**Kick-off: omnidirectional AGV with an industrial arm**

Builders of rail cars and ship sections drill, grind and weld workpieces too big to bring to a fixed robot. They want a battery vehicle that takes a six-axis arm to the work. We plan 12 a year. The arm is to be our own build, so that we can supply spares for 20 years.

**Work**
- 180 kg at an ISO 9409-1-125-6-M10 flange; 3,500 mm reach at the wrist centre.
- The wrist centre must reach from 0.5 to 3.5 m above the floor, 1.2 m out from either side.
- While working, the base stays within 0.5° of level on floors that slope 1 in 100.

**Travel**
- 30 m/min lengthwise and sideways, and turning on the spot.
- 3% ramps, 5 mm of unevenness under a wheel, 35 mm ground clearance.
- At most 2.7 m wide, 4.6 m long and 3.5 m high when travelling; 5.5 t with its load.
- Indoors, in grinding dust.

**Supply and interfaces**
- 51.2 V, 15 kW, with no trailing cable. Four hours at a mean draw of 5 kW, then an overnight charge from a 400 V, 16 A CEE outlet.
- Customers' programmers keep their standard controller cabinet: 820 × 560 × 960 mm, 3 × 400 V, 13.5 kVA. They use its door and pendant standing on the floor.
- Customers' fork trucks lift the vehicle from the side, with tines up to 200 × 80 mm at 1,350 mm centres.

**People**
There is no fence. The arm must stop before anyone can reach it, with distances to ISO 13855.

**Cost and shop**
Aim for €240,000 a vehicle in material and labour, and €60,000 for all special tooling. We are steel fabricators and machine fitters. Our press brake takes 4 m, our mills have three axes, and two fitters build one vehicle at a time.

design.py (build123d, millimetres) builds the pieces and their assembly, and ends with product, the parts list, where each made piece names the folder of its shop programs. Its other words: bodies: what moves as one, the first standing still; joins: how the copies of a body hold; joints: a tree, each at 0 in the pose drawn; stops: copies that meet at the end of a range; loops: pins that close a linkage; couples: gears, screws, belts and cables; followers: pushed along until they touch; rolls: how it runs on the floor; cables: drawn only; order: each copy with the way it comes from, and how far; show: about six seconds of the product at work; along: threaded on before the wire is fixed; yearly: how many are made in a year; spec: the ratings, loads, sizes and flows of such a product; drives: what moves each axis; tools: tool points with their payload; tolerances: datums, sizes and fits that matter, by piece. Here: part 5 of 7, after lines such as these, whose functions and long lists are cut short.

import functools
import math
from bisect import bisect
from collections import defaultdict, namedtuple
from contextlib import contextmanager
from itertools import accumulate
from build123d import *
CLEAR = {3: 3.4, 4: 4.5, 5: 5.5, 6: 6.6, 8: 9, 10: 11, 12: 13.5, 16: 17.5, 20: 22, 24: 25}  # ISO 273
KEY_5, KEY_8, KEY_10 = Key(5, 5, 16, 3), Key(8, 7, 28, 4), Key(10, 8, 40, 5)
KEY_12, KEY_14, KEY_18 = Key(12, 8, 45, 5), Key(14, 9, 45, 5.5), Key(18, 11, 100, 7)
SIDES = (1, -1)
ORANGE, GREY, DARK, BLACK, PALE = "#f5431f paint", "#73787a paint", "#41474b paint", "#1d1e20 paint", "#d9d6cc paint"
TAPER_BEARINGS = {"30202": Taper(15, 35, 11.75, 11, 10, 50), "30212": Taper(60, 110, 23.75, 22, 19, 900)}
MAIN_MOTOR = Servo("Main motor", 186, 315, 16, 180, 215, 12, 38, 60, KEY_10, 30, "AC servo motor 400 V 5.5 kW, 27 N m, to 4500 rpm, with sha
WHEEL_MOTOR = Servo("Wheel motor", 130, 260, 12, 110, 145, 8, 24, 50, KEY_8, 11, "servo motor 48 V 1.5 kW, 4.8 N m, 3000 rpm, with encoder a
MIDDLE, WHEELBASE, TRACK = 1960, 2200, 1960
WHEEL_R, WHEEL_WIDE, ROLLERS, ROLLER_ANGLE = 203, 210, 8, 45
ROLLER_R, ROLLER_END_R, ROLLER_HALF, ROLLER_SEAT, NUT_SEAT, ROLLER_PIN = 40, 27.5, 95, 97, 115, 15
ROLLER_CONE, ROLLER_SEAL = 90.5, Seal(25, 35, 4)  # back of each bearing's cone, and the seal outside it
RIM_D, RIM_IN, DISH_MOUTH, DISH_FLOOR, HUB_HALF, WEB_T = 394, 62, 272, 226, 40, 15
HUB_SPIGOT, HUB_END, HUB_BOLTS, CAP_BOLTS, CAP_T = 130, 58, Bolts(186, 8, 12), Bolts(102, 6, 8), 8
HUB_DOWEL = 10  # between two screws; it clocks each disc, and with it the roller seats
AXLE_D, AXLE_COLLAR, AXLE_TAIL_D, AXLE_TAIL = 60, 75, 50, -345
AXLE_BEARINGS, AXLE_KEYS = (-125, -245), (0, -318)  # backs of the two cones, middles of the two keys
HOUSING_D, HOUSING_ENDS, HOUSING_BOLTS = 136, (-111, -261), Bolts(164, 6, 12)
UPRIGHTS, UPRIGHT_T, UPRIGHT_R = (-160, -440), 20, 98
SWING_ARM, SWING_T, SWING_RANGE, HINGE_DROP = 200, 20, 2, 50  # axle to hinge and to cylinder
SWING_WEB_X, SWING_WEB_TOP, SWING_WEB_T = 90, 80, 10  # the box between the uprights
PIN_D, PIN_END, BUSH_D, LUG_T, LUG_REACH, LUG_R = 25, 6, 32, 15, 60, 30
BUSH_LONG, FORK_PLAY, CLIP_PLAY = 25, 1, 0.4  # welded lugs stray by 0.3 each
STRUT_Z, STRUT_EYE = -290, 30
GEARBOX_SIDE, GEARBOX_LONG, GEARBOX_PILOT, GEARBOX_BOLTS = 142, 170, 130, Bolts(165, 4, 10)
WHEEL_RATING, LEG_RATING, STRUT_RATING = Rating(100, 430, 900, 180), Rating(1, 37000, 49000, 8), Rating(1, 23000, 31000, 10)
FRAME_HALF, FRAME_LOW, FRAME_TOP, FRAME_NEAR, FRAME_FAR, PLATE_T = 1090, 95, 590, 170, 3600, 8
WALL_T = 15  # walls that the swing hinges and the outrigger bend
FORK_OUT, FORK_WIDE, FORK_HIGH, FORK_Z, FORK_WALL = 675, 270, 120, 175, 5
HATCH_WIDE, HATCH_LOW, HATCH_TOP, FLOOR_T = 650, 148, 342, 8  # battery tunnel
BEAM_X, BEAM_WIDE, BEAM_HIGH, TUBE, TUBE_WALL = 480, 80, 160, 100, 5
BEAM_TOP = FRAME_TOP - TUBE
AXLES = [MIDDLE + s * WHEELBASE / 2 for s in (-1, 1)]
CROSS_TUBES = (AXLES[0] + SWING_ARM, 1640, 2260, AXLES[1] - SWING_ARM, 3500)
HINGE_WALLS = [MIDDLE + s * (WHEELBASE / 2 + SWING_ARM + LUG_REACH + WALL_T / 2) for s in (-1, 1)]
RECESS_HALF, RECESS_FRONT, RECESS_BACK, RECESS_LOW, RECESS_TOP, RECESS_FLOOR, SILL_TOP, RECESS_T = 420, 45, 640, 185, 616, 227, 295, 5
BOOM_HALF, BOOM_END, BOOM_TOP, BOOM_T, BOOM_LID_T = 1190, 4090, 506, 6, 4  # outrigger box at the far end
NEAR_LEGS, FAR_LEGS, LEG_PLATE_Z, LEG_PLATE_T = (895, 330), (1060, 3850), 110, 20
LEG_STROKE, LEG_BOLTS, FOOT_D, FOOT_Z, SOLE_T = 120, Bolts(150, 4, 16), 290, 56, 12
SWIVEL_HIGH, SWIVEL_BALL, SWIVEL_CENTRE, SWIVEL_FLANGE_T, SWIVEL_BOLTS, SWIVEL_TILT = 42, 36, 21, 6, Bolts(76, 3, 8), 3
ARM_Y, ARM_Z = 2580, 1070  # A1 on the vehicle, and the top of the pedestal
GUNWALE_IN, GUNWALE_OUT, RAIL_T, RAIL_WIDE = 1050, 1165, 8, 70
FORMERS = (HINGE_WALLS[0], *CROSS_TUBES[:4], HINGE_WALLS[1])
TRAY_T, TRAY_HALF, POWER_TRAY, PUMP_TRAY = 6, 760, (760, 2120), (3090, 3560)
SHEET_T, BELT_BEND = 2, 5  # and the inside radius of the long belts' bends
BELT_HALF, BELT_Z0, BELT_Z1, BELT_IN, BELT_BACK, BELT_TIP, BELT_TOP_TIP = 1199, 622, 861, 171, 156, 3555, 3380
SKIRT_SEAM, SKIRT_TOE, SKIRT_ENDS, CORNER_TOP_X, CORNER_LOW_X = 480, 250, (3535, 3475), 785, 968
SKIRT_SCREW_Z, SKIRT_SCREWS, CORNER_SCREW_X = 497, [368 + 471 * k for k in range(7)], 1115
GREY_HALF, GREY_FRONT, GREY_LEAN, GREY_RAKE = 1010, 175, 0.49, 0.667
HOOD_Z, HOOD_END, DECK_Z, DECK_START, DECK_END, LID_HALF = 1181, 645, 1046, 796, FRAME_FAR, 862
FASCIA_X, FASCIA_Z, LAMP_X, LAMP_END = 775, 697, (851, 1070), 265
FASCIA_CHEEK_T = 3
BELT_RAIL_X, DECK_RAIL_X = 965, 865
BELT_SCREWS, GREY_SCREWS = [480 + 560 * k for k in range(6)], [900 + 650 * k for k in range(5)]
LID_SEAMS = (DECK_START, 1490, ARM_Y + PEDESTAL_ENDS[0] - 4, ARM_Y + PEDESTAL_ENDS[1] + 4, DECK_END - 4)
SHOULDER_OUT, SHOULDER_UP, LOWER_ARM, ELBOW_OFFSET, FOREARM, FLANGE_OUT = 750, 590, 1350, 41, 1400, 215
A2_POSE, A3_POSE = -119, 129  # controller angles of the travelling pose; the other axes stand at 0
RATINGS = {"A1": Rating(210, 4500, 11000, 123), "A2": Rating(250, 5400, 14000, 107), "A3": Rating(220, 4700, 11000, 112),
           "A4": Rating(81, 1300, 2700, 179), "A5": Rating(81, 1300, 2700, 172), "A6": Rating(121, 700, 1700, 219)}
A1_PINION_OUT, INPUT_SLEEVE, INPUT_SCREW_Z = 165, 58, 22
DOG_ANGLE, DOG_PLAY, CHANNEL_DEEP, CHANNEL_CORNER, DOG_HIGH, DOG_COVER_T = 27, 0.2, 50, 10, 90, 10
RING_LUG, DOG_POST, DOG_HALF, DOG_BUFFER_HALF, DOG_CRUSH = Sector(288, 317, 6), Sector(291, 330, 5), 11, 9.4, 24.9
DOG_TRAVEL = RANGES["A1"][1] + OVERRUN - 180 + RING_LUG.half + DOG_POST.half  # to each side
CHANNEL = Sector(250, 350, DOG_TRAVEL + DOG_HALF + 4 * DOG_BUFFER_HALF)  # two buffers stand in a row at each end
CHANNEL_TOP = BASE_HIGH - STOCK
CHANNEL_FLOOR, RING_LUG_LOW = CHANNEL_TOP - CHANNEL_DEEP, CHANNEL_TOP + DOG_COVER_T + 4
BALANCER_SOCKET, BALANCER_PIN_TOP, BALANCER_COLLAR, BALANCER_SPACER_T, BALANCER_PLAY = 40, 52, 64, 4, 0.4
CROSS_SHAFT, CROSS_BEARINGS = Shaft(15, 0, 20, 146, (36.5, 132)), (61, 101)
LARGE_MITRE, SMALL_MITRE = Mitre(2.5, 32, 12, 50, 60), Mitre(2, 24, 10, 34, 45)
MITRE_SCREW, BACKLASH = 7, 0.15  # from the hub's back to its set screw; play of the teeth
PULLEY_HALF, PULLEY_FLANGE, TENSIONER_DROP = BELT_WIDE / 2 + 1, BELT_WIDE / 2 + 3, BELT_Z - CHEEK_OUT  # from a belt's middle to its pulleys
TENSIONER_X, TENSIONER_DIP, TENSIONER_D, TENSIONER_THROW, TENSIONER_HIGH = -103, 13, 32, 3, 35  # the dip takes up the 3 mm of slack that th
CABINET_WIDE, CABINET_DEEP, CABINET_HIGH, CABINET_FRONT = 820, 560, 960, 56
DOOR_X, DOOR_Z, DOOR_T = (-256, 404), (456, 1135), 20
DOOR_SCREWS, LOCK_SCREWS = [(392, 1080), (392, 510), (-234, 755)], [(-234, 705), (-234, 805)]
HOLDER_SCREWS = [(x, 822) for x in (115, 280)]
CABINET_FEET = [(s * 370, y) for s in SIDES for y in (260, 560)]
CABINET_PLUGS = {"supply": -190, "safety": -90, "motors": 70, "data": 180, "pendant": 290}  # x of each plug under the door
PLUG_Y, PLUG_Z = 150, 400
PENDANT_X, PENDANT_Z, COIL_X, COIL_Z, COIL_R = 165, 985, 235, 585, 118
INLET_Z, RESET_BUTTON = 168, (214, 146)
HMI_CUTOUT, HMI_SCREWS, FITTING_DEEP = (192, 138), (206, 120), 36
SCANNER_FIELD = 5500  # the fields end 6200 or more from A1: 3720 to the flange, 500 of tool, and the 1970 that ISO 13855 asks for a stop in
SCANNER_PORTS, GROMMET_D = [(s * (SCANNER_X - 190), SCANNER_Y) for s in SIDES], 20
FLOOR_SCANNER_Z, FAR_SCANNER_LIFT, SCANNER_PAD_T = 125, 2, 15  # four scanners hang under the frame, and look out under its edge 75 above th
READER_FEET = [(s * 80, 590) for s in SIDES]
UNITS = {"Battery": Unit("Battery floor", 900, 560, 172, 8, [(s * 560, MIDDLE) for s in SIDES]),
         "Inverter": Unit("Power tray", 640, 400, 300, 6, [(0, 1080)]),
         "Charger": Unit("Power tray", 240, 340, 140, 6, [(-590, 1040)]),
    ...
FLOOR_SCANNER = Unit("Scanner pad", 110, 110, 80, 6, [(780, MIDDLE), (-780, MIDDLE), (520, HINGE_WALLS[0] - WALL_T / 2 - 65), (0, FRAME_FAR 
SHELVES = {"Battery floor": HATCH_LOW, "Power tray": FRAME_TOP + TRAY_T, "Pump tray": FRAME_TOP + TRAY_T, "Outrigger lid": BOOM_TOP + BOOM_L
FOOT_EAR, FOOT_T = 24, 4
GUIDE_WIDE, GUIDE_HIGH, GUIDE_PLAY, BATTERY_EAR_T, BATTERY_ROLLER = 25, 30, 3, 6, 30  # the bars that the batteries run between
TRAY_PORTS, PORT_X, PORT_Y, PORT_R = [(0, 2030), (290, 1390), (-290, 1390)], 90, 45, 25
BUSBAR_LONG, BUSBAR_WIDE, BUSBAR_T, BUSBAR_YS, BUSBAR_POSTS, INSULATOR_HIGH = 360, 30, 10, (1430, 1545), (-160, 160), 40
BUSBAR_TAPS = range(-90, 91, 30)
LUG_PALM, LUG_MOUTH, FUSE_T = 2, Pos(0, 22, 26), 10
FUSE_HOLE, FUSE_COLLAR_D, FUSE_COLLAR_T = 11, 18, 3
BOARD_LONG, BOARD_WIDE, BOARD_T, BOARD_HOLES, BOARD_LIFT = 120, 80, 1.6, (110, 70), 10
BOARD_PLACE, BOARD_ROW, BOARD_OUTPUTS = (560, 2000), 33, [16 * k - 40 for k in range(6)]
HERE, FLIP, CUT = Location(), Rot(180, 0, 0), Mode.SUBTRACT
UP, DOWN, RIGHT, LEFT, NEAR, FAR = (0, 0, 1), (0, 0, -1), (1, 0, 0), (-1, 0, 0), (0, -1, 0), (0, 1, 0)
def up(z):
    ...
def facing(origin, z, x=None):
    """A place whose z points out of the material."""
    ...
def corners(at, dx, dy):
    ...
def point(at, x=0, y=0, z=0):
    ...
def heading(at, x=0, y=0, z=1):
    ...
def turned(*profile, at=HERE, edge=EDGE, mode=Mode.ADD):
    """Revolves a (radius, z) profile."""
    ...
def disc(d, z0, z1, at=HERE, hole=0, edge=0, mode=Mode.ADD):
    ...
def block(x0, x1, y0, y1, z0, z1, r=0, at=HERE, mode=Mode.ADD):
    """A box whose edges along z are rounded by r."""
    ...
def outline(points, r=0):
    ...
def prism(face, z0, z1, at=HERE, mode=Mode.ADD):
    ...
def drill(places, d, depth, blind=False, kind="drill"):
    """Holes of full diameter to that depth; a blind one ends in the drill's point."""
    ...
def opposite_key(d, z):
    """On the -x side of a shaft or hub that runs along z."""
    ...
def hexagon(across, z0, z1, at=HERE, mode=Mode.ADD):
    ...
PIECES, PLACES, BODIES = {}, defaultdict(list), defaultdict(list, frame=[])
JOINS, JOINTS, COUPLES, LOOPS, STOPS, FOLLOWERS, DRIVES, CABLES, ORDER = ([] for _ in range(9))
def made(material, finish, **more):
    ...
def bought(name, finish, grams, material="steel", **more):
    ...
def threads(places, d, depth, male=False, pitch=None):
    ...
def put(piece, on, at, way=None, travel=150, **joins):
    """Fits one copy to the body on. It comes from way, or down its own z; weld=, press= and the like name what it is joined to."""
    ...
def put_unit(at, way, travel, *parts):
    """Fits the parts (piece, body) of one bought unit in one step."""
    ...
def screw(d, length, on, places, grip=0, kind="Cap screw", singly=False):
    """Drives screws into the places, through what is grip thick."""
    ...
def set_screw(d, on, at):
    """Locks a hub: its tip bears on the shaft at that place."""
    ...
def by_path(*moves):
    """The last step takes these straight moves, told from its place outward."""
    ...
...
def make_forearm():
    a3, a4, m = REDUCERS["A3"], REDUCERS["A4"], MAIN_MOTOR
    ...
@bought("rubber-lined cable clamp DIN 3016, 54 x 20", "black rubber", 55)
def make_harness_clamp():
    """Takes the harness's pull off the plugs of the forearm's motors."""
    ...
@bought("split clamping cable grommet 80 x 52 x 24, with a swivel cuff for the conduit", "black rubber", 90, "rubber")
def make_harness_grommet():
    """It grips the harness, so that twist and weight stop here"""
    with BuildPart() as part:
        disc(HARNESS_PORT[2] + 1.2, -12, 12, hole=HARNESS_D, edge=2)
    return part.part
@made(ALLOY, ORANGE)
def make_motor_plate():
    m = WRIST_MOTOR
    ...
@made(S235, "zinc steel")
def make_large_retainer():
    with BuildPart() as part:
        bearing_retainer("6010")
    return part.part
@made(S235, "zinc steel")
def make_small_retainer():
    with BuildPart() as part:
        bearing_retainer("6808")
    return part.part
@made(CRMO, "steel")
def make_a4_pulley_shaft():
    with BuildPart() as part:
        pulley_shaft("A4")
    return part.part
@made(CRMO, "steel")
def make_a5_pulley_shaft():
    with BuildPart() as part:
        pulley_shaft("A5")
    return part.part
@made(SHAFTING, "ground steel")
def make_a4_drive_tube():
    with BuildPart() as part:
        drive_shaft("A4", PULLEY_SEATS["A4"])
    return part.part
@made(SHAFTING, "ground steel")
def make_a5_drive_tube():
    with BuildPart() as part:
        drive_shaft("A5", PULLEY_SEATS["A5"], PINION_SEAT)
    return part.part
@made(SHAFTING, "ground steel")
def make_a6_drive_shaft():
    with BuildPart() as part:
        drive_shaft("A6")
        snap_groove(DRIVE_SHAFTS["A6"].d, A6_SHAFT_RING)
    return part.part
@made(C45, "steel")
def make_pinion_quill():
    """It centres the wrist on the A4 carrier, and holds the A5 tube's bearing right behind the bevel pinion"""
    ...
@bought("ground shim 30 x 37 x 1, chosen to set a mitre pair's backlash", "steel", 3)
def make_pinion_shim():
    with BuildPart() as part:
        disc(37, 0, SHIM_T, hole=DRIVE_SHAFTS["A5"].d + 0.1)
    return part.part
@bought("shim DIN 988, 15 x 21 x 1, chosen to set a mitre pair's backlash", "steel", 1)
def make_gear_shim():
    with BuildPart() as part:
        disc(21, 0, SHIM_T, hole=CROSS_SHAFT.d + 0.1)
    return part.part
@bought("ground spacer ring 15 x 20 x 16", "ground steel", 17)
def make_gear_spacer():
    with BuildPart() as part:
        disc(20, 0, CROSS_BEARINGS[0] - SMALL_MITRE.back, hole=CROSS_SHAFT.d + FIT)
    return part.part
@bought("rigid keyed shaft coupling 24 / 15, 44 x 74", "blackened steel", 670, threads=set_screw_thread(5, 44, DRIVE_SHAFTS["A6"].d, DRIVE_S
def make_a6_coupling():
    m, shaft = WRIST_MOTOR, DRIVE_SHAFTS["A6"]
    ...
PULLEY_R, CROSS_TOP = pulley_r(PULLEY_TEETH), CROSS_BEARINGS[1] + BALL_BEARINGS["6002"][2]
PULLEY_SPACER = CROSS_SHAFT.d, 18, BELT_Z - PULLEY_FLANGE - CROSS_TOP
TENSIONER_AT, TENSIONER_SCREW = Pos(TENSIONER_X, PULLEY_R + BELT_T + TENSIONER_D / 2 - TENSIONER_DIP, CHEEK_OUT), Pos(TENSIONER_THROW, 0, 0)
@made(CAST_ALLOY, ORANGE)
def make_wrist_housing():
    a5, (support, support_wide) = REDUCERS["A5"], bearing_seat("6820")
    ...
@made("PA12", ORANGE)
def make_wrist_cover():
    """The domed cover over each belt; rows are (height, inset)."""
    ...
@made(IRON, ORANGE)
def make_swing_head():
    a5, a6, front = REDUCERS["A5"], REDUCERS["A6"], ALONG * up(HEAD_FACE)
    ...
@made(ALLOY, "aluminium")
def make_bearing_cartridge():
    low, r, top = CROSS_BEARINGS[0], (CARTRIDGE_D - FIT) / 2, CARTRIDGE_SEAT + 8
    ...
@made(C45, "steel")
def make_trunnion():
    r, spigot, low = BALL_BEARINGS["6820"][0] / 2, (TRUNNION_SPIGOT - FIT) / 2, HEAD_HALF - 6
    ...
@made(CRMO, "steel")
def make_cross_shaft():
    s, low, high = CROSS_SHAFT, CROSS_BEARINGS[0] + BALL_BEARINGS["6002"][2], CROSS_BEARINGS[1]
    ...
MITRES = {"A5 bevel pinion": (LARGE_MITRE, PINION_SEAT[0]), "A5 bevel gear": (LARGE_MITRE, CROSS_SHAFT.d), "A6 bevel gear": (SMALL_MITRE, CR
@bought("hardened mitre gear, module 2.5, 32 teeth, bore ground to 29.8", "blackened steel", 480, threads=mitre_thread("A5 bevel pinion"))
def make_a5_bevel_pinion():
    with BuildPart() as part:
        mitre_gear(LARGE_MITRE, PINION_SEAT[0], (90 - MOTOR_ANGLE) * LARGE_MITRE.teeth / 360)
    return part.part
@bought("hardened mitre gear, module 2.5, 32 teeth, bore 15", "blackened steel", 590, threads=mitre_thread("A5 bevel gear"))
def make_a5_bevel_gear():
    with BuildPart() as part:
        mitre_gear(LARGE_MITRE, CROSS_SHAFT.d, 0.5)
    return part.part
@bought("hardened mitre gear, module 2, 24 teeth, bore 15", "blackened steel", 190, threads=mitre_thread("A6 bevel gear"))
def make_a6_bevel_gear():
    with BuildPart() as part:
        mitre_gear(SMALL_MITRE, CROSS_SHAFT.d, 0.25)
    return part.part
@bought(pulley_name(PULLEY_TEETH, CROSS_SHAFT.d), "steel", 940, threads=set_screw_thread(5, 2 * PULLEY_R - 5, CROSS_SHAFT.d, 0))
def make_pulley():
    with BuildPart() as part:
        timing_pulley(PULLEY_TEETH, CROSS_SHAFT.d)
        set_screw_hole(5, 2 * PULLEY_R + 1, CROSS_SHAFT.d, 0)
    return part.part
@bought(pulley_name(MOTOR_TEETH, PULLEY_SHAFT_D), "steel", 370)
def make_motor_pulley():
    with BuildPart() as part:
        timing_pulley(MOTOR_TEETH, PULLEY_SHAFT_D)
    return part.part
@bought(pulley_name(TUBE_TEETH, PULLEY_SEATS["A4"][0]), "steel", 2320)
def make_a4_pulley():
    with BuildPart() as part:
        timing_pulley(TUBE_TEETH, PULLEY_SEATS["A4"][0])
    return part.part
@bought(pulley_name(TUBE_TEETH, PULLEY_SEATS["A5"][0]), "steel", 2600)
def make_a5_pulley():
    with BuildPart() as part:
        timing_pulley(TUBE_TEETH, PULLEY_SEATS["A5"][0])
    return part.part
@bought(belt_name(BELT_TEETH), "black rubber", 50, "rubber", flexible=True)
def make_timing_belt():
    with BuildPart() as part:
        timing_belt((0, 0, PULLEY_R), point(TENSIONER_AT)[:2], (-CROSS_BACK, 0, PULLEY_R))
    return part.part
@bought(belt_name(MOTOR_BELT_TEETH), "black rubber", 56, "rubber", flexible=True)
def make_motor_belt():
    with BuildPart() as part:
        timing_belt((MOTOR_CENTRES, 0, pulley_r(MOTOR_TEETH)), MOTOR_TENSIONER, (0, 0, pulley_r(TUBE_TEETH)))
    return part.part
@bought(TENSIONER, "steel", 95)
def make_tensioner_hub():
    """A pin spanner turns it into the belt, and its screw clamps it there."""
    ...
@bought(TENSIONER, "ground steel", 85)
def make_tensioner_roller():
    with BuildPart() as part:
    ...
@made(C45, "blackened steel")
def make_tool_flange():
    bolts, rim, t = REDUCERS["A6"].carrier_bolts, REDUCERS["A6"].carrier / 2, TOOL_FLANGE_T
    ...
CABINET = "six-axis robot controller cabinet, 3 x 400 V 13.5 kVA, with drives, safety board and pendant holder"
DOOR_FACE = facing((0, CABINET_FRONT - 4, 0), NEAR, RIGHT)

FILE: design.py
BOARD_AT = Pos(*BOARD_PLACE, SHELVES["Power tray"] + BOARD_LIFT)
BOARD_POSTS = corners(BOARD_AT, *BOARD_HOLES)


def door_places(points, out=0):
    return [DOOR_FACE * Pos(x, z, out) for x, z in points]


def cabinet_plug(name):
    return facing((CABINET_PLUGS[name], PLUG_Y + 20, PLUG_Z), NEAR, RIGHT)


@bought(CABINET, "#242628 paint", 138000, threads=threads([Pos(x, y, RECESS_FLOOR) * FLIP for x, y in CABINET_FEET], 12, 25) + threads(door_places(DOOR_SCREWS, -DOOR_T), 6, 16))
def make_cabinet():
    half, back = CABINET_WIDE / 2, CABINET_FRONT + CABINET_DEEP
    front = facing((0, CABINET_FRONT, 0), NEAR, RIGHT)
    with BuildPart() as part:
        block(-half, half, CABINET_FRONT, back, RECESS_FLOOR, RECESS_FLOOR + CABINET_HIGH, r=4)
        block(DOOR_X[0] - 2, half, DOOR_Z[0] - 2, DOOR_Z[1] + 2, -DOOR_T + 4, 0, at=front, mode=CUT)
        block(DOOR_X[0], half - 20, RECESS_FLOOR, DOOR_Z[0], CABINET_FRONT - PLUG_Y - 20, 0, at=front, mode=CUT)  # connection panel
        drill([Pos(x, y, RECESS_FLOOR) * FLIP for x, y in CABINET_FEET], 12, 25)
        drill(door_places(DOOR_SCREWS, -DOOR_T), 6, 16)
        drill([cabinet_plug(name) for name in CABINET_PLUGS], 30, 12)
        block(-38, 38, -38, 38, 0, 8, r=6, at=front * Pos(-338, 1088, 0))  # main switch
        disc(68, 0, 18, front * Pos(-338, 1088, 0), edge=3)
        block(-8, 8, -28, 28, 8, 36, r=4, at=front * Pos(-338, 1088, 0))
        block(-half + 60, half - 60, back - 4, back, 0, 8, at=[up(z) for z in range(1070, 1160, 20)], mode=CUT)  # air outlet
    return part.part


@bought(CABINET, "#ee5124 paint", 11000, threads=threads(door_places(LOCK_SCREWS + HOLDER_SCREWS), 6, 12))
def make_cabinet_door():
    with BuildPart() as part:
        block(*DOOR_X, *DOOR_Z, -DOOR_T, 0, r=10, at=DOOR_FACE)
        drill(door_places(DOOR_SCREWS), CLEAR[6], DOOR_T)
        drill(door_places(DOOR_SCREWS[2:]), 12, 7)
        drill(door_places(LOCK_SCREWS + HOLDER_SCREWS), 6, 12)
    return part.part


@bought(CABINET, "black plastic", 1100)
def make_pendant_holder():
    """With the service flap beside it, and the hook for the cable below."""
    front = DOOR_FACE
    with BuildPart() as part:
        block(-195, PENDANT_X, 1000, 1066, 0, 4, r=12, at=front)
        block(PENDANT_X - 70, PENDANT_X + 135, PENDANT_Z - 175, DOOR_Z[1] - 2, 0, 8, r=14, at=front)
        block(PENDANT_X - 50, PENDANT_X + 70, DOOR_Z[1] - 20, RECESS_FLOOR + CABINET_HIGH, 0, 8, r=14, at=front)
        block(PENDANT_X - 60, PENDANT_X + 60, PENDANT_Z - 151, PENDANT_Z - 145, 0, 66, at=front)
        block(PENDANT_X - 60, PENDANT_X + 60, PENDANT_Z - 151, PENDANT_Z - 120, 60, 66, at=front)
        for x in (-65, 45):
            block(COIL_X + x - 4, COIL_X + x + 4, COIL_Z + 70, PENDANT_Z - 160, 0, 6, at=front)
        block(COIL_X - 69, COIL_X + 49, COIL_Z + 62, COIL_Z + 72, 0, 6, at=front)
        block(COIL_X - 15, COIL_X + 15, COIL_Z + 70, COIL_Z + COIL_R - 22, 0, 56, at=front)
        drill(door_places(HOLDER_SCREWS, 8), CLEAR[6], 8)
    return part.part


@bought(CABINET, "black plastic", 150)
def make_door_lock():
    with BuildPart() as part:
        block(DOOR_X[0], DOOR_X[0] + 45, 690, 820, 0, 10, r=10, at=DOOR_FACE)
        drill(door_places(LOCK_SCREWS, 10), CLEAR[6], 10)
    return part.part


@bought(CABINET, "black plastic", 20)
def make_door_keeper():
    with BuildPart() as part:
        block(-16, 12, -28, 28, 0, 8, r=5)
        drill(up(8), CLEAR[6], 8)
    return part.part


@bought("heavy-duty keyed plug with hood and locking lever, 400 V 70 A", "aluminium", 320, "aluminium")
def make_cabinet_plug():
    with BuildPart() as part:
        block(-22, 22, -40, 40, 0, 72, r=8)
        disc(30, -12, 0)
    return part.part


@bought("teach pendant with touch screen, six-way knob, emergency stop and enabling switches, 24 V", "#34363a plastic", 1100, "ABS")
def make_pendant():
    """It hangs with its screen to the door."""
    with BuildPart() as part:
        prism(outline([(-100, -145), (100, -145), (122, -20), (112, 110), (55, 145), (-55, 145), (-112, 110), (-122, -20)], 24), 0, 52)
        fillet(part.edges().group_by(Axis.Z)[-1], 10)
        block(-18, 18, -110, 70, 40, 78, r=16, at=[Pos(s * 84, 0, 0) for s in SIDES])  # grips
        block(-70, 70, 70, 118, 40, 70, r=16)
        disc(44, 0, 26, facing((-114, 55, 26), LEFT), edge=4)  # six-way knob
        block(-65, 65, -100, 72, 0, 2, r=3, mode=CUT)  # screen
    return part.part


@bought("teach pendant with touch screen, six-way knob, emergency stop and enabling switches, 24 V", "#a6a8ad plastic", 10, "ABS")
def make_enabling_switch():
    with BuildPart() as part:
        block(-9, 9, -85, 35, 78, 82, r=4)
    return part.part


def panel_fitting(d, head, high):
    """Its head stands on a cover, and its threaded bush goes through."""
    disc(head, 0, high, edge=min(2, high / 3))
    disc(d, -FITTING_DEEP, 1)


def bush_thread(d):
    return threads([HERE], d, FITTING_DEEP, male=True, pitch=1.5)


@bought("emergency stop mushroom switch with M22 bush, 2 NC, 24 V", "red plastic", 60, "PA6", threads=bush_thread(22))
def make_emergency_stop():
    with BuildPart() as part:
        panel_fitting(22, 29, 16)
        disc(40, 14, 28, edge=4)
    return part.part


@bought("blue reset switch with M22 bush, 1 NO, 24 V", "#274a86 plastic", 40, "PA6", threads=bush_thread(22))
def make_reset_button():
    with BuildPart() as part:
        panel_fitting(22, 40, 14)
    return part.part


@bought("red momentary switch with M22 bush, 1 NO, 24 V", "#8c1216 plastic", 30, "PA6", threads=bush_thread(22))
def make_panel_button():
    with BuildPart() as part:
        panel_fitting(22, 29, 12)
    return part.part


@bought("key switch with M22 bush, off and on, 60 V DC 20 A", "#8c1216 plastic", 70, "PA6", threads=bush_thread(22))
def make_key_switch():
    with BuildPart() as part:
        panel_fitting(22, 29, 12)
        block(-1, 1, -5, 5, 4, 12, mode=CUT)
    return part.part


@bought("green LED indicator with buzzer and M22 bush, 24 V 0.5 W", "#a8e070 plastic", 30, "PC", threads=bush_thread(22))
def make_pilot_lamp():
    with BuildPart() as part:
        panel_fitting(22, 29, 14)
    return part.part


@bought("CEE panel inlet 400 V 16 A, 5 pins, with cap", "#b8232c plastic", 320, "PA6", threads=bush_thread(56))
def make_charging_inlet():
    with BuildPart() as part:
        panel_fitting(56, 84, 10)
        disc(68, 8, 70, edge=2)
        disc(78, 56, 76, edge=4)
    return part.part


@bought("ultrasonic distance sensor M18, 24 V 1 W", "black plastic", 25, "PBT-GF30", threads=bush_thread(18))
def make_ultrasonic_sensor():
    with BuildPart() as part:
        panel_fitting(18, 24, 3)
    return part.part


@bought("7 inch touch panel, 24 V 8 W", "#4a4e52 plastic", 600, "ABS", threads=threads(corners(up(SHEET_T) * FLIP, *HMI_SCREWS), 3, 5.5))
def make_touch_panel():
    with BuildPart() as part:
        block(-108, 108, -78, 78, SHEET_T, SHEET_T + 7, r=6)
        block(-HMI_CUTOUT[0] / 2, HMI_CUTOUT[0] / 2, -HMI_CUTOUT[1] / 2, HMI_CUTOUT[1] / 2, -26, SHEET_T, r=2)
        block(-78, 78, -48, 48, SHEET_T + 5, SHEET_T + 7, mode=CUT)
        drill(corners(up(SHEET_T) * FLIP, *HMI_SCREWS), 3, 5.5)
    return part.part


@bought("7 inch touch panel, 24 V 8 W", "#cfdde2 plastic", 60, "glass")
def make_touch_screen():
    with BuildPart() as part:
        block(-78, 78, -48, 48, SHEET_T + 5, SHEET_T + 6.5)
    return part.part


LENS_T, LENS_SLEEVE = 20, 7


@made("acrylic", "#e6e2de plastic")
def make_corner_lens():
    """A light guide that carries the signal round the corner."""
    with BuildPart() as part:
        plate(outline([(LAMP_X[0], 2), (BELT_HALF - 2, 2), (BELT_HALF - 2, LAMP_END), (1110, LAMP_END), (1110, 80), (LAMP_X[0], 80)], 4), LENS_T)
        drill([Pos(x, y, LENS_T / 2) for x, y in LAMP_SCREWS], LENS_SLEEVE + 1, LENS_T)
    return part.part


@bought("steel compression limiter M5, 7 x 20", "zinc steel", 2)
def make_lens_sleeve():  # it takes the screw's load off the acrylic
    with BuildPart() as part:
        disc(LENS_SLEEVE, 0, LENS_T, hole=CLEAR[5])
    return part.part


@bought("three-colour LED light bar, self-adhesive, 24 V 4 W", "chrome", 130, "aluminium")
def make_light_bar():
    with BuildPart() as part:
        block(-107, 107, 0, 24, 0, 26, r=4)
    return part.part


def feet(u):
    """A unit's screw holes."""
    return [(i * (u.wide / 2 - 20), j * (u.long + FOOT_EAR) / 2) for i in SIDES for j in SIDES if u.wide > 200 or i == j]


def feet_on(shelf):
    centres = [(x + dx, y + dy) for u in UNITS.values() if u.shelf == shelf for x, y in u.places for dx, dy in feet(u)]
    return centres + [(x, y) for x in BUSBAR_POSTS for y in BUSBAR_YS if shelf == "Power tray"]


def footed_case(u, high=None, fins=0):
    """A unit's case on its mounting plate."""
    block(-u.wide / 2, u.wide / 2, -u.long / 2 - FOOT_EAR, u.long / 2 + FOOT_EAR, 0, FOOT_T, r=4)
    block(-u.wide / 2, u.wide / 2, -u.long / 2, u.long / 2, FOOT_T, high or u.high, r=6)
    drill([Pos(x, y, FOOT_T) for x, y in feet(u)], CLEAR[u.screw], FOOT_T)
    if fins:
        block(-3, 3, -u.long / 2, u.long / 2, u.high - 15, u.high, at=[Pos((k - (fins - 1) / 2) * u.wide / (fins + 1), 0, 0) for k in range(fins)], mode=CUT)


BATTERY_FRONT = facing((UNITS["Battery"].wide / 2, 0, 0), RIGHT, FAR)  # y up
BATTERY_EARS, BATTERY_SOCKET = [BATTERY_FRONT * Pos(s * GUIDE_Y, GUIDE_HIGH / 2, 0) for s in SIDES], BATTERY_FRONT * Pos(190, 70, 0)


@bought("LiFePO4 battery 51.2 V 280 Ah in a roll-in case, with management board, thermistors, 300 A fuse and socket", BLACK, 140000)
def make_battery():  # its rollers are drawn as part of its case
    u = UNITS["Battery"]
    x, y = u.wide / 2, u.long / 2
    with BuildPart() as part:
        prism(outline([(x, -y), (x, y), (40 - x, y), (-x, y - 15), (-x, 15 - y), (40 - x, -y)]), FOOT_T, u.high)  # its nose leads it in
        disc(BATTERY_ROLLER, -20, 20, [Pos(k * (x - 60), s * (y - 50), BATTERY_ROLLER / 2) * UPRIGHT for k in (-1, 0, 1) for s in SIDES])
        block(-20, 20, FOOT_T - GUIDE_HIGH / 2, 20, -BATTERY_EAR_T, 0, at=BATTERY_EARS)
        drill(BATTERY_EARS, CLEAR[10], BATTERY_EAR_T)
        block(-80, 80, 115, 155, -10, 0, r=19, at=[BATTERY_FRONT * Pos(s * 170, 0, 0) for s in SIDES], mode=CUT)  # grip wells
        block(-25, 25, -20, 20, -20, 0, r=5, at=BATTERY_SOCKET, mode=CUT)
    return part.part


@bought("keyed, touch-proof battery plug 80 V 320 A, angled, with latch", "black plastic", 420, "PA6-GF30 V0")
def make_battery_plug():
    with BuildPart() as part:
        block(-45, 45, -32, 32, 0, 50, r=6)
        block(-25, 25, -20, 20, -20, 0, r=5)
    return part.part


@bought("inverter 48 V to 3 x 400 V, 15 kVA, with fans, 25 A output breaker and insulation monitor", "#c9ccce paint", 68000)
def make_inverter():
    with BuildPart() as part:
        footed_case(UNITS["Inverter"], fins=14)
    return part.part


@bought("battery charger 3 x 400 V to 58 V 100 A, with 16 A mains fuses, wake-up of cut-off batteries and drive-away lock", "aluminium", 11000, "aluminium")
def make_charger():
    with BuildPart() as part:
        footed_case(UNITS["Charger"], fins=10)
    return part.part


@bought("DC switch box 48 V with 400 A breaker, two safety contactors, precharge, and on the battery side of the contactors a 125 A fused charge inlet and a 16 A fused control outlet", "#c9ccce paint", 7500)
def make_power_switch_box():
    with BuildPart() as part:
        footed_case(UNITS["Power switch box"])
        block(-12, 12, -30, 30, 150, 172, r=4)
    return part.part


@bought("DC converter 48 V to 24 V 20 A, with fused outputs", "aluminium", 1300, "aluminium")
def make_dc_converter():
    with BuildPart() as part:
        footed_case(UNITS["Dc converter"], fins=6)
    return part.part


@bought("servo driver 48 V, 40 A rated, 100 A peak, CANopen, safe torque off", "#2c4f7c paint", 1100, "aluminium")
def make_wheel_driver():
    with BuildPart() as part:
        footed_case(UNITS["Wheel driver"], fins=5)
    return part.part


@bought("safety PLC with CANopen and radio remote receiver, 24 V 15 W", "#d8c23a plastic", 1200, "PC-ABS")
def make_vehicle_controller():
    with BuildPart() as part:
        footed_case(UNITS["Vehicle controller"])
    return part.part


@bought("two-channel tilt sensor (inclinometer), two axes, 0.02 degrees, CANopen Safety, 24 V 1 W", "aluminium", 300, "aluminium")
def make_inclinometer():
    with BuildPart() as part:
        footed_case(UNITS["Inclinometer"])
    return part.part

@bought("hydraulic power pack 48 V 2.2 kW, 160 bar, 6 l/min, with 8 l tank, relief valve, accumulator and seat-valve block", "#2c4f7c paint", 34000)
def make_hydraulic_pack():
    u = UNITS["Hydraulic pack"]
    with BuildPart() as part:
        footed_case(u, 20)
        block(-90, 90, -u.long / 2, u.long / 2, 20, 200, r=4)  # valve block
        disc(190, 90, u.wide / 2, up(118) * ALONG, edge=12)  # tank
        disc(130, -u.wide / 2, -90, up(118) * ALONG, edge=6)  # motor
        disc(110, 200, 340, edge=25)  # accumulator
    return part.part


@bought(f"safety laser scanner, PL d, 270 degrees, {SCANNER_FIELD / 1000:g} m protective field, 24 V 7 W", "#85898b plastic", 1200, "aluminium")
def make_laser_scanner():
    with BuildPart() as part:
        footed_case(UNITS["Laser scanner"], 75)
        turned((0, 75), (42, 75), (52, 120), (52, 128), (44, 135), (0, 135))
    return part.part


@bought(f"low safety laser scanner, PL d, 275 degrees, {SCANNER_FIELD / 1000:g} m protective field, 24 V 7 W", "black plastic", 700, "aluminium")
def make_floor_scanner():
    u = FLOOR_SCANNER
    with BuildPart() as part:
        footed_case(u, 36)
        turned((0, 36), (36, 36), (44, u.high - 10), (44, u.high), (0, u.high))
    return part.part


@bought("two DC contactors in series, 48 V 150 A, 24 V coils, with mirror contacts, in a case", "#c9ccce paint", 1400)
def make_pump_contactor():
    with BuildPart() as part:
        footed_case(UNITS["Pump contactor"])
    return part.part


@bought("floor-code guidance camera on its bracket, 24 V 6 W", "black plastic", 650, "aluminium")
def make_guidance_reader():
    with BuildPart() as part:
        block(-95, 95, -30, 30, -FOOT_T, 0, r=6)
        block(-45, 45, -30, 30, -110, -FOOT_T, r=6)
        disc(36, -118, -110)
        drill([Pos(x, 0, 0) for x, _ in READER_FEET], CLEAR[4], FOOT_T)
    return part.part


@made("copper", "copper")
def make_busbar():
    with BuildPart() as part:
        block(-BUSBAR_LONG / 2, BUSBAR_LONG / 2, -BUSBAR_WIDE / 2, BUSBAR_WIDE / 2, -BUSBAR_T / 2, BUSBAR_T / 2, r=4)
        drill([Pos(x, 0, BUSBAR_T / 2) for x in BUSBAR_POSTS], CLEAR[6], BUSBAR_T)
        tap_through([(x, 0) for x in BUSBAR_TAPS], 8, BUSBAR_T)
    return part.part


def crimp_lug(hole):
    block(-10, 10, -10, 32, 0, LUG_PALM, r=6)
    disc(18, LUG_PALM - LUG_MOUTH.position.Z, 0, LUG_MOUTH)
    drill(up(LUG_PALM), hole, LUG_PALM)


@bought("tinned copper crimp lug, 90 degrees, for M8", "#c8c8c4 paint", 35, "copper")
def make_cable_lug():
    with BuildPart() as part:
        crimp_lug(CLEAR[8])
    return part.part


@bought("tinned copper crimp lug, 90 degrees, for M10", "#c8c8c4 paint", 35, "copper")
def make_branch_lug():
    with BuildPart() as part:
        crimp_lug(FUSE_HOLE)
    return part.part


@bought("flanged insulating bush for M8, steatite, 18 x 14", "#e8e4da plastic", 3, "ceramic")
def make_insulating_collar():
    """It keeps the live screw and its washer off a branch's lug and off the fuse's upper face, so that all current passes through the fuse"""
    inside, sleeve, long = 4.1, FUSE_HOLE / 2 - 0.1, LUG_PALM + FUSE_T - 1
    with BuildPart() as part:
        turned((inside, -long), (sleeve, -long), (sleeve, 0), (FUSE_COLLAR_D / 2, 0), (FUSE_COLLAR_D / 2, FUSE_COLLAR_T), (inside, FUSE_COLLAR_T), edge=0.3)
    return part.part


@bought("earth ring terminal for M6, 6 mm2, with serrated washer", "#c8c8c4 paint", 4, "copper")
def make_earth_lug():
    with BuildPart() as part:
        block(-6, 6, -6, 18, 0, LUG_PALM, r=4)
        disc(6, LUG_PALM, 12, Pos(0, 14, 0))
        drill(up(LUG_PALM), CLEAR[6], LUG_PALM)
    return part.part


def terminal_fuse():
    block(-10, 10, -10, 10, 0, FUSE_T, r=2)
    drill(up(FUSE_T), FUSE_HOLE, FUSE_T)


@bought("terminal fuse 58 V 60 A for an insulated M8 screw", "#c9a227 plastic", 14, "PA6")
def make_branch_fuse():
    with BuildPart() as part:
        terminal_fuse()
    return part.part


@bought("slow terminal fuse 58 V 100 A for an insulated M8 screw", "#2c4f7c plastic", 14, "PA6")
def make_pump_fuse():
    with BuildPart() as part:
        terminal_fuse()
    return part.part


@bought("push-in rubber grommet 20 x 8 for 4 mm plate", "black rubber", 4, "rubber")
def make_grommet():
    r = GROMMET_D / 2
    with BuildPart() as part:
        turned((4, -5), (r - 2, -5), (r + 0.8, -1), (r + 0.8, 0), (r, 0), (r, BOOM_LID_T), (r + 3, BOOM_LID_T), (r + 3, BOOM_LID_T + 3), (4, BOOM_LID_T + 3))
    return part.part


@bought("rubber grommet strip for 6 mm plate, 500 long", "black rubber", 30, "rubber")
def make_port_grommet():
    with BuildPart() as part:
        for out, z0, z1, mode in ((3, -2, 0, Mode.ADD), (0, 0, TRAY_T, Mode.ADD), (3, TRAY_T, TRAY_T + 2, Mode.ADD), (-4, -2, TRAY_T + 2, CUT)):
            block(-PORT_X - out, PORT_X + out, -PORT_Y - out, PORT_Y + out, z0, z1, r=PORT_R + out, mode=mode)
    return part.part


@bought("busbar insulator 30 x 40, M6 stud and insert", "#a8281e plastic", 50, "PBT-GF30 V0", threads=threads([HERE], 6, TRAY_T, male=True) + threads([up(INSULATOR_HIGH)], 6, 14))
def make_insulator():
    with BuildPart() as part:
        hexagon(30, 0, INSULATOR_HIGH)
        disc(6, -TRAY_T, 0)
        drill(up(INSULATOR_HIGH), 6, 14)
    return part.part


@made("FR4", "green")
def make_brake_board():
    """Switches the four wheel brakes and the two light bars for the vehicle controller"""
    with BuildPart() as part:
        block(-BOARD_LONG / 2, BOARD_LONG / 2, -BOARD_WIDE / 2, BOARD_WIDE / 2, 0, BOARD_T)
        disc(3.2, 0, BOARD_T, corners(HERE, *BOARD_HOLES), mode=CUT)
    return part.part


@bought("hexagon standoff M3 x 10, male and female", "brass", 2, "brass C360", threads=threads([up(-BOARD_LIFT)], 3, 6, male=True) + threads([HERE], 3, 7.5))
def make_board_standoff():
    with BuildPart() as part:
        hexagon(5.5, -BOARD_LIFT, 0)
        disc(3, -BOARD_LIFT - 6, -BOARD_LIFT)
        drill(HERE, 3, 7.5)
    return part.part


# ======== Assembly of the vehicle ========
Module = namedtuple("Module", "name side end at swing")  # end: 1 at the cabinet; swing: x points from hinge to cylinder
MODULES = [Module(f"{end_name} {side_name}", side, end, at := facing((side * TRACK / 2, y, WHEEL_R), (side, 0, 0), (0, side, 0)), HERE if side == end else Rot(0, 180, 0))
           for end, y, end_name in zip(SIDES, AXLES, ("near", "far")) for side, side_name in zip(SIDES, ("right", "left"))]
HANDS = {1: "Right", -1: "Left"}
FLOOR_SCANNERS = [facing((x, y, FLOOR_SCANNER_Z + FAR_SCANNER_LIFT * (looks == FAR)), DOWN, looks) for (x, y), looks in zip(FLOOR_SCANNER.places, (RIGHT, LEFT, NEAR, FAR))]


def in_module(m, z, x=0, y=0):
    """A place at z along a module's axle, x toward its cylinder and y up."""
    return m.at * up(z) * m.swing * Pos(x, y, 0)


def strut_top(m):
    return facing(point(in_module(m, STRUT_Z, SWING_ARM, BEAM_TOP - LUG_REACH - WHEEL_R)), heading(m.at), DOWN)


def weld(piece, at, to, way=UP, travel=150):
    return put(piece, "frame", at, way, travel, weld=to)


def assemble_frame():
    """One MAG weldment, stress-relieved; then its lugs are reamed in line, the arm's seat is faced and drilled, and it is painted."""
    with aside("frame weldment", UP, 100):
        beams = [put("Beam", "frame", crosswise((FRAME_NEAR + FRAME_FAR) / 2) * Pos(BEAM_X, BEAM_TOP - BEAM_HIGH / 2, 0), UP)]
        cross_tube = lambda y: weld("Cross tube", lengthwise(0) * Pos(y, FRAME_TOP - TUBE / 2, 0), beams)
        tubes = [cross_tube(y) for y in CROSS_TUBES[:-1]]
        beams.append(weld("Beam", crosswise((FRAME_NEAR + FRAME_FAR) / 2) * Pos(-BEAM_X, BEAM_TOP - BEAM_HIGH / 2, 0), tubes, DOWN))
        beam = dict(zip(SIDES, beams))
        wall = {m.name: weld("Hinge wall", crosswise(HINGE_WALLS[m.end < 0], m.side), beam[m.side], (0, -m.end, 0), 480) for m in MODULES}
        tubes.append(cross_tube(CROSS_TUBES[-1]))
        walls = {s: [wall[m.name] for m in MODULES if m.side == s] for s in SIDES}
        for m in MODULES:
            for s in SIDES:
                weld("Lug", in_module(m, sum(UPRIGHTS) / 2 + s * (HINGE_GRIP - LUG_T) / 2, -SWING_ARM, -HINGE_DROP), wall[m.name], DOWN)
                weld("Lug", in_module(m, STRUT_Z + s * (STRUT_GRIP - LUG_T) / 2, SWING_ARM, BEAM_TOP - LUG_REACH - WHEEL_R) * Rot(0, 0, -90), tubes[0 if m.end > 0 else 3], DOWN)
        side = {s: weld("Side plate", lengthwise(s * (FRAME_HALF - PLATE_T / 2)), tubes + walls[s], (s, 0, 0)) for s in SIDES}
        forks = [weld("Fork tube", lengthwise(0) * Pos(MIDDLE + s * FORK_OUT, FORK_Z, 0), list(side.values()), DOWN) for s in SIDES]
        with aside("battery tunnel", DOWN, 150):
            tunnel = weld("Battery floor", level(HATCH_LOW - FLOOR_T / 2), forks + list(side.values()))
            for s in SIDES:
                weld("Battery guide", lengthwise(0) * Pos(MIDDLE + s * GUIDE_Y, HATCH_LOW + GUIDE_HIGH / 2, 0), tunnel)

        ends = {s: weld("End plate", crosswise(FRAME_NEAR - PLATE_T / 2, s), [side[s], beam[s]], NEAR) for s in SIDES}
        for s in SIDES:
            weld("Near leg plate", level(LEG_PLATE_Z + LEG_PLATE_T / 2, s), [ends[s], side[s], walls[s][0]], DOWN)
        cheeks = [weld("Recess wall", lengthwise(s * (RECESS_HALF - RECESS_T / 2)), [ends[s], walls[s][0]], (-s, 0, 0)) for s in SIDES]
        floor = weld("Recess floor", level(RECESS_FLOOR - RECESS_T / 2), cheeks, DOWN)
        weld("Recess sill", crosswise(RECESS_FRONT + RECESS_T / 2), [floor, *cheeks], NEAR)
        for s, wall_of_recess in zip(SIDES, cheeks):
            weld(f"{HANDS[s]} end panel", HERE, wall_of_recess, NEAR)

        front = weld("Outrigger front", crosswise(FRAME_FAR + WALL_T / 2), beams + list(side.values()), FAR)
        shell = weld("Outrigger shell", HERE, front, FAR)
        for s in SIDES:
            web = weld("Outrigger web", lengthwise(s * (BOOM_WEB_X - PLATE_T / 2)), [front, shell], UP, 450)
            weld("Far leg plate", level(LEG_PLATE_Z + LEG_PLATE_T / 2, s), [front, shell, web], DOWN)
        for x in BOOM_RAILS:
            weld("Outrigger rail", Pos(x, 0, BOOM_TOP - RAIL_T / 2), [front, shell])
        for at, holder in zip(FLOOR_SCANNERS, (tunnel, tunnel, walls[1][0], front)):
            weld("Scanner pad", at, holder, DOWN)

        piers = [weld("Pedestal wall", crosswise(y), [tube, *beams], UP, 300) for y, tube in zip(PEDESTAL_WALLS, tubes[2:4])]
        sides = [weld("Pedestal side", lengthwise(s * PEDESTAL_SIDE_X), piers, UP, 480) for s in SIDES]
        ribs = [weld("Pedestal rib", lengthwise(s * PEDESTAL_SIDE_X), piers[1], FAR) for s in SIDES]
        weld("Pedestal top", Pos(0, ARM_Y, ARM_Z), piers + sides + ribs)
        weld("Power tray", level(FRAME_TOP + TRAY_T / 2), tubes[:2])
        weld("Pump tray", level(FRAME_TOP + TRAY_T / 2), [tubes[4], walls[1][1], walls[-1][1]])

        rails = []
        for s in SIDES:
            for y in SKIRT_SCREWS:
                weld("Side post", skirt_screw(y, s), side[s], (s, 0, 0))
            weld("Corner post", corner_screw(s), ends[s], NEAR)
            gunwale = weld("Gunwale", level(FRAME_TOP + GUNWALE_T / 2, s), [side[s], ends[s]])
            weld("Shadow rail", crosswise((SKIRT_ENDS[1] + LAMP_END) / 2) * Pos(s * (GUNWALE_OUT - 12), (GUNWALE_Z + BELT_Z0 - SHEET_T) / 2, 0), gunwale)
            formers = [weld("Former", crosswise(y, s), under) for y, under in zip(FORMERS, [walls[s][0], *tubes[:4], walls[s][1]])]
            weld("Belt rail", Pos(s * BELT_RAIL_X, 0, BELT_Z1 - RAIL_T / 2), formers)
            rails.append(weld("Deck rail", level(DECK_Z - RAIL_T / 2, s), formers))
        for y in (LID_SEAMS[0] + 20, LID_SEAMS[1], LID_SEAMS[2] - 20, LID_SEAMS[3] + 20, LID_SEAMS[4] - 20):
            weld("Deck bearer", lengthwise(0) * Pos(y, DECK_Z - 15, 0), rails)
        weld("Far end cover", crosswise(DECK_END + SHEET_T / 2), [front, *rails], FAR)


def put_pin(piece, on, head, grip):
    pin = put(piece, on, head, travel=grip + 10)
    put("Circlip", on, head * up(CLIP_PLAY + 0.05), travel=8, snap=pin)
    put("Circlip", on, head * up(-grip - CLIP_PLAY - 1.25), heading(head, z=-1), 8, snap=pin)


def assemble_wheel(m):
    """The four rollers on the floor lie as a diamond round the vehicle's middle, so that it can turn on the spot."""
    wheel, hand = f"{m.name} wheel", -m.side * m.end
    with aside(wheel, heading(m.at), 260):
        hub = put("Wheel hub", wheel, m.at)
        for side in (m.at, m.at * FLIP):
            put_diamond_pins(HUB_DOWEL, wheel, [side * Pos(HUB_BOLTS.pcd / 2, 0, HUB_HALF)], hub)
            put(f"{HANDS[hand]} hand wheel disc", wheel, side)
        screw(12, 35, wheel, pattern(m.at * FLIP * up(HUB_HALF), HUB_BOLTS), WEB_T)
        for k, place in enumerate(roller_places(hand), 1):
            at, roller = m.at * place, f"{m.name} roller {k}"
            with aside(roller, heading(at, 1, 0, 0), 90):
                core = put("Roller core", roller, at)
                put("Roller tread", roller, at, travel=200, overmould=core)
                for end in (at * FLIP, at):
                    if end is at:
                        put("Roller spacer", wheel, at, travel=200)
                    put_taper_bearing("30202", end * up(ROLLER_CONE - TAPER_BEARINGS["30202"].wide), roller, wheel, core, 20)
                    put_seal(ROLLER_SEAL, roller, end * up(ROLLER_HALF), core)
                    put("Roller collar", wheel, end, travel=10)
            put("Roller pin", wheel, at, travel=280)
            joint(roller, wheel, at)
        screw(12, 35, wheel, pattern(m.at * up(HUB_HALF), HUB_BOLTS), WEB_T)  # the outer disc is drawn home once all rollers and pins are in
        for place in roller_places(hand):
            for end in (HERE, FLIP):
                put("Roller nut", wheel, m.at * place * end * up(NUT_SEAT) * Rot(0, 0, 30), travel=25)
    put("Hub cap", wheel, m.at * up(HUB_END))
    screw(8, 20, wheel, pattern(m.at * up(HUB_END), CAP_BOLTS), CAP_T)
    screw(16, 35, wheel, [m.at * up(HUB_END)], CAP_T)


def assemble_module(m):
    swing, wheel, rotor, strut = (f"{m.name} {what}" for what in ("swing", "wheel", "rotor", "strut"))
    outward, inward, wide = heading(m.at), heading(m.at, z=-1), TAPER_BEARINGS["30212"].wide
    top = strut_top(m)
    cylinder = put_unit(top, DOWN, 400, ("Strut barrel", strut), ("Strut rod", f"{strut} rod"))
    put_pin("Strut pin", "frame", top * up(STRUT_GRIP / 2), STRUT_GRIP)
    with aside(f"{m.name} module", DOWN, 300):
        base = put("Swing plate", swing, m.at * Pos(0, -UPRIGHT_R - SWING_T / 2, 0) * Rot(90, 0, 0) * m.swing, UP)
        uprights = [put(piece, swing, in_module(m, z), UP, weld=base) for piece, z in zip(("Bearing upright", "Gearbox upright"), UPRIGHTS)]
        webs = [put("Swing web", swing, in_module(m, sum(UPRIGHTS) / 2, s * SWING_WEB_X) * ALONG, UP, 220, weld=[base, *uprights]) for s in SIDES]
        put("Swing top", swing, in_module(m, sum(UPRIGHTS) / 2, y=SWING_WEB_TOP + SWING_WEB_T / 2) * UPRIGHT, UP, weld=webs + uprights)
        for s in SIDES:
            put("Lug", swing, in_module(m, STRUT_Z + s * (STRUT_GRIP - LUG_T) / 2, SWING_ARM, LUG_REACH - UPRIGHT_R) * Rot(0, 0, 90), UP, weld=base)
        for z, upright_copy in zip(UPRIGHTS, uprights):
            put("Hinge bush", swing, in_module(m, z, -SWING_ARM, -HINGE_DROP) * up(-BUSH_LONG / 2), travel=30, press=upright_copy)
        housing = put("Bearing housing", swing, m.at)
        screw(12, 35, swing, pattern(m.at * up(UPRIGHTS[0] + UPRIGHT_T / 2), HOUSING_BOLTS), 18)
        cone = put_taper_bearing("30212", m.at * up(AXLE_BEARINGS[0] - wide), swing, wheel, housing, 60)
        put("Axle seal", swing, m.at * up(HOUSING_ENDS[0]), travel=30, press=housing)
        axle = put("Axle", wheel, m.at, travel=300, press=cone)
        put_taper_bearing("30212", m.at * up(AXLE_BEARINGS[1] + wide) * FLIP, swing, wheel, housing, 130)
        put("Seal sleeve", wheel, m.at, inward, 110)
        put("Axle seal", swing, m.at * up(HOUSING_ENDS[1]) * FLIP, travel=110, press=housing)
        put("Axle nut", wheel, m.at * up(AXLE_NUT_Z) * FLIP, travel=100)
        put_key(KEY_18, wheel, m.at, AXLE_D, AXLE_KEYS[0], axle)
        put_key(KEY_14, wheel, m.at, AXLE_TAIL_D, AXLE_KEYS[1], axle)
        coupling = put("Axle coupling", wheel, m.at, inward, 200, press=axle)
        at = m.at * up(GEARBOX_FACE)
        _, output, sun = put_unit(at, inward, 150, ("Gearbox case", swing), ("Gearbox output", wheel), ("Gearbox input", rotor))
        screw(10, 30, swing, pattern(at * FLIP, GEARBOX_BOLTS), 15, singly=True)
        motor = put_motor(WHEEL_MOTOR, at * up(-GEARBOX_LONG), swing, rotor)
        JOINS.append([coupling, output, "press"])
    put_pin("Hinge pin", "frame", in_module(m, (sum(UPRIGHTS) - HINGE_GRIP) / 2, -SWING_ARM, -HINGE_DROP) * m.swing * FLIP, HINGE_GRIP)
    put_pin("Strut pin", swing, top * Pos(STRUT_LONG, 0, STRUT_GRIP / 2), STRUT_GRIP)
    joint(swing, "frame", in_module(m, UPRIGHTS[0], -SWING_ARM, -HINGE_DROP), range=[-SWING_RANGE, SWING_RANGE])
    joint(strut, "frame", top)
    joint(f"{strut} rod", strut, top * ALONG * up(166), kind="slide", range=[-16, 16])
    LOOPS.append({"between": [f"{strut} rod", swing], "at": point(top, STRUT_LONG), "axis": outward})
    joint(wheel, swing, m.at * up(AXLE_BEARINGS[0]))
    joint(rotor, swing, m.at * up(GEARBOX_FACE - GEARBOX_LONG))
    couple(rotor, wheel, WHEEL_RATING.ratio, sun, output, unit=True)
    drive(wheel, motor, WHEEL_RATING)
    drive(f"{strut} rod", cylinder, STRUT_RATING)  # single-acting; its brake is a seat valve in the hydraulic pack
    assemble_wheel(m)


LEGS = {f"{end} {HANDS[s].lower()} leg": Pos(s * x, y, LEG_PLATE_Z + LEG_PLATE_T) * Rot(0, 0, 90 * s)
        for end, (x, y) in (("near", NEAR_LEGS), ("far", FAR_LEGS)) for s in SIDES}


def assemble_legs():
    for leg, at in LEGS.items():
        cylinder = put_unit(at, UP, 450, ("Leg barrel", "frame"), ("Leg rod", leg))
        under_rail, inward = leg.startswith("near"), -math.copysign(1, at.position.X)
        if under_rail:
            by_path((0, 0, 80), (170 * inward, 0, 0), (0, 0, 900))
        for hole in pattern(at, LEG_BOLTS):
            screw(16, 40, "frame", [hole], 22)
            by_path(*[(0, 0, 280), (200 * inward, 0, 0)] * under_rail, (0, 0, 700))
        put("Stroke sensor", "frame", at * LEG_TOP, travel=STROKE_PROBE + 10)
        put("Pressure sensor", "frame", at * LEG_TAPPING, travel=20)
        sole, foot = at * up(LEG_ROD_END - SWIVEL_HIGH), leg.replace("leg", "foot")
        with aside(foot, DOWN, 30):
            put("Foot", foot, sole)
            put_unit(sole, UP, 30, ("Swivel socket", foot), ("Swivel ball", leg))
            screw(SWIVEL_BOLTS.d, 16, foot, pattern(sole, SWIVEL_BOLTS), SWIVEL_FLANGE_T, "Button screw")
        joint(leg, "frame", at * FLIP, kind="slide", range=[0, LEG_STROKE])
        joint(foot, leg, sole * up(SWIVEL_CENTRE), kind="ball", range=[-SWIVEL_TILT, SWIVEL_TILT], slack=True)
        drive(leg, cylinder, LEG_RATING)  # its brake is the load-holding valve


def assemble_covers():
    button_screws = lambda places: screw(6, 10, "frame", places, SHEET_T, "Button screw")
    with aside("end bar", DOWN, 200):
        put("End bar", "frame", HERE)
        put_fitting("Charging inlet", 56, on_bar(0, INLET_Z))
        put_fitting("Reset button", 22, on_bar(*RESET_BUTTON))
    screw(8, 16, "frame", [Pos(s * x, y, LEG_PLATE_Z) * FLIP for s in SIDES for x, y in BAR_SCREWS], SHEET_T, "Button screw")
    for s in SIDES:
        put(f"{HANDS[s]} skirt", "frame", HERE, (s, 0, 0))
        put(f"{HANDS[s]} corner cover", "frame", HERE, (s * 0.3, -1, 0))
        screw(10, 16, "frame", [skirt_screw(y, s) for y in SKIRT_SCREWS], SHEET_T, "Button screw")
        screw(10, 16, "frame", [corner_screw(s)], SHEET_T, "Button screw")
        assemble_lamp(s)
        with aside(f"{HANDS[s].lower()} belt", UP, 500):
            belt = put(f"{HANDS[s]} belt", "frame", HERE)
            end_belt = weld(f"{HANDS[s]} end belt", HERE, belt, NEAR)
            weld("Fascia cheek", lengthwise(s * (FASCIA_X + FASCIA_CHEEK_T / 2)), end_belt, DOWN)
            if s > 0:
                weld("Panel pocket", PANEL_AT, belt, heading(PANEL_AT, z=-1))
                assemble_panel()
            else:
                put_fitting("Emergency stop", 22, LEFT_STOP)
            put_fitting("Emergency stop", 22, fascia_button(s))
        button_screws([Pos(s * BELT_RAIL_X, y, BELT_Z1) for y in BELT_SCREWS])
        with aside(f"{HANDS[s].lower()} deck cover", (-s * GREY_LEAN, 0, 1), 400):
            weld(f"{HANDS[s]} hood", HERE, put(f"{HANDS[s]} deck side", "frame", HERE))
        button_screws([Pos(s * GREY_SCREW_X, y, DECK_Z) for y in GREY_SCREWS])
    for k, piece in enumerate(("Cabinet lid", "Middle lid", "Pedestal lid", "Pump lid")):
        for s in SIDES if piece == "Pedestal lid" else (1,):
            put(piece, "frame", level(DECK_Z + SHEET_T / 2, s), UP, 20)
        button_screws([Pos(x, y, DECK_Z) for x, y in lid_holes(k)])


# ======== Assembly of the arm ========
BASE_AT = Pos(0, ARM_Y, ARM_Z)
COLUMN_AT = BASE_AT * facing((0, 0, 0), LEFT, NEAR)
LINK_AT = COLUMN_AT * SHOULDER * Rot(0, 0, -A2_POSE)
FOREARM_AT = LINK_AT * ELBOW * Rot(0, 0, -A3_POSE) * A3_AXIS.inverse()
WRIST_AT = FOREARM_AT * Pos(FOREARM, 0, 0)
SHAFTS_AT, TOOL_AT = FOREARM_AT * ALONG, WRIST_AT * ALONG * up(FLANGE_OUT)
FORWARD, BACKWARD = heading(SHAFTS_AT), heading(SHAFTS_AT, z=-1)
SHAFT_PLACES = {**{axis: SHAFTS_AT * line for axis, line in BELT_LINES.items()}, "A6": SHAFTS_AT * Rot(0, 0, 180)}
MOTORS_AT = {"A1": COLUMN_AT * A1_MOTOR_SEAT * FLIP * Rot(0, 0, 90), "A2": COLUMN_AT * A2_MOTOR_SEAT * FLIP * Rot(0, 0, 90), "A3": FOREARM_AT * A3_MOTOR_SEAT * FLIP,
             **{axis: SHAFTS_AT * up(PLATE_BACK) * WRIST_MOTOR_AXES[axis] * Rot(0, 0, turn) for axis, turn in (("A4", 0), ("A5", 0), ("A6", -90))}}


def put_main_drive(axis, on, output, travel):
    """A main motor goes in with the reducer's input gear on its shaft."""
    at, rotor = MOTORS_AT[axis], f"{axis} rotor"
    with aside(f"{axis} motor with gear", heading(at, z=-1), travel):
        motor = put_bare_motor(MAIN_MOTOR, at, on, rotor)
        gear = put(reducer_parts(axis)[2], rotor, at)
        set_screw(8, rotor, at * opposite_key(MAIN_MOTOR.shaft, INPUT_SCREW_Z))
    screw_motor(MAIN_MOTOR, at, on)
    joint(rotor, on, at)
    couple(rotor, axis, RATINGS[axis].ratio, gear, output, unit=True)
    drive(axis, motor, RATINGS[axis])


def put_mitre(piece, on, at, way, shaft, travel=50):
    """It slides over its key up to its stop, is bonded with retaining compound, and locked by a set screw."""
    g, d = MITRES[piece]
    gear = put(piece, on, at, way, travel, glue=shaft)
    set_screw(5, on, at * opposite_key(d, g.back - MITRE_SCREW))
    return gear

def put_cross_shaft(holder, holder_on, on, at, gear):
    """A cross shaft in its holder, with bearings, keys and bevel gear; gives holder, shaft and gear."""
    inward, outward = heading(at, z=-1), heading(at)
    holder = put(holder, holder_on, at)
    first = put_bearing("6002", at * up(CROSS_BEARINGS[0]), inward, holder_on, on, holder)
    shaft = put("Cross shaft", on, at, press=first[1])
    put_bearing("6002", at * up(CROSS_BEARINGS[1]), outward, holder_on, on, holder, shaft)
    g, _ = MITRES[gear]
    put("Gear shim" if g is LARGE_MITRE else "Gear spacer", on, at * up(g.back), inward, 50)
    put_spacer_ring(PULLEY_SPACER, on, at * up(CROSS_TOP))
    for z in CROSS_SHAFT.keys:
        put_key(KEY_5, on, at, CROSS_SHAFT.d, z, shaft)
    joint(on, holder_on, at * up(CROSS_BEARINGS[0]))
    return holder, shaft, put_mitre(gear, on, at, inward, shaft)


def put_carrier_dowels(axis, on, at, link):
    """The pilot centres the carrier, and diamond pins clock it."""
    places, d = carrier_dowels(axis, at)
    put_diamond_pins(d, on, places, link)

def put_buffer(on, at):
    """A pin like the balancer's, with a sleeve that the lower arm's stops meet."""
    PIECES["Buffer pin"] = PIECES["Balancer pin"]
    with aside(f"buffer on {on}", heading(at), 60):
        put("Stop buffer", on, at, heading(at, z=-1), 100, press=put("Buffer pin", on, at))
    screw(12, 110, on, [at], BALANCER_PIN_TOP)


def assemble_base(seat):
    """With the A1 stop. Its dog stays where the column last pushed it."""
    floor, top = (BASE_AT * DOG_AT * up(z) for z in (CHANNEL_FLOOR, CHANNEL_TOP))
    with aside("base with stop", DOWN, 150):
        base = put("Arm base", "frame", BASE_AT)
        put_carrier_dowels("A1", "frame", seat, base)
        buffers = [[put("Dog buffer", "frame", floor * Rot(0, 0, s * (CHANNEL.half - k * DOG_BUFFER_HALF)), glue=base) for k in (1, 3)][1] for s in SIDES]  # the dog meets the inner one of each pair
        dog = put("Stop dog", "A1 dog", floor)
        put("Dog cover", "frame", top)
        screw(10, 30, "frame", [top * at for at in DOG_COVER_HOLES], DOG_COVER_T, "Button screw")
    joint("A1 dog", "frame", floor * up(DOG_T / 2), range=[-DOG_TRAVEL, DOG_TRAVEL])
    FOLLOWERS.append({"joint": "A1 dog", "between": [dog, "Column-1"], "pushed": True})
    STOPS.extend({"joint": "A1 dog", "at": s * DOG_TRAVEL, "between": [dog, buffer]} for s, buffer in zip(SIDES, buffers))


def put_tensioner(name, on, seat):
    put_unit(seat, heading(seat), 40, ("Tensioner hub", on), ("Tensioner roller", name))
    screw(6, 50, on, [seat * TENSIONER_SCREW], TENSIONER_HIGH - 7)
    joint(name, on, seat * up(TENSIONER_DROP))
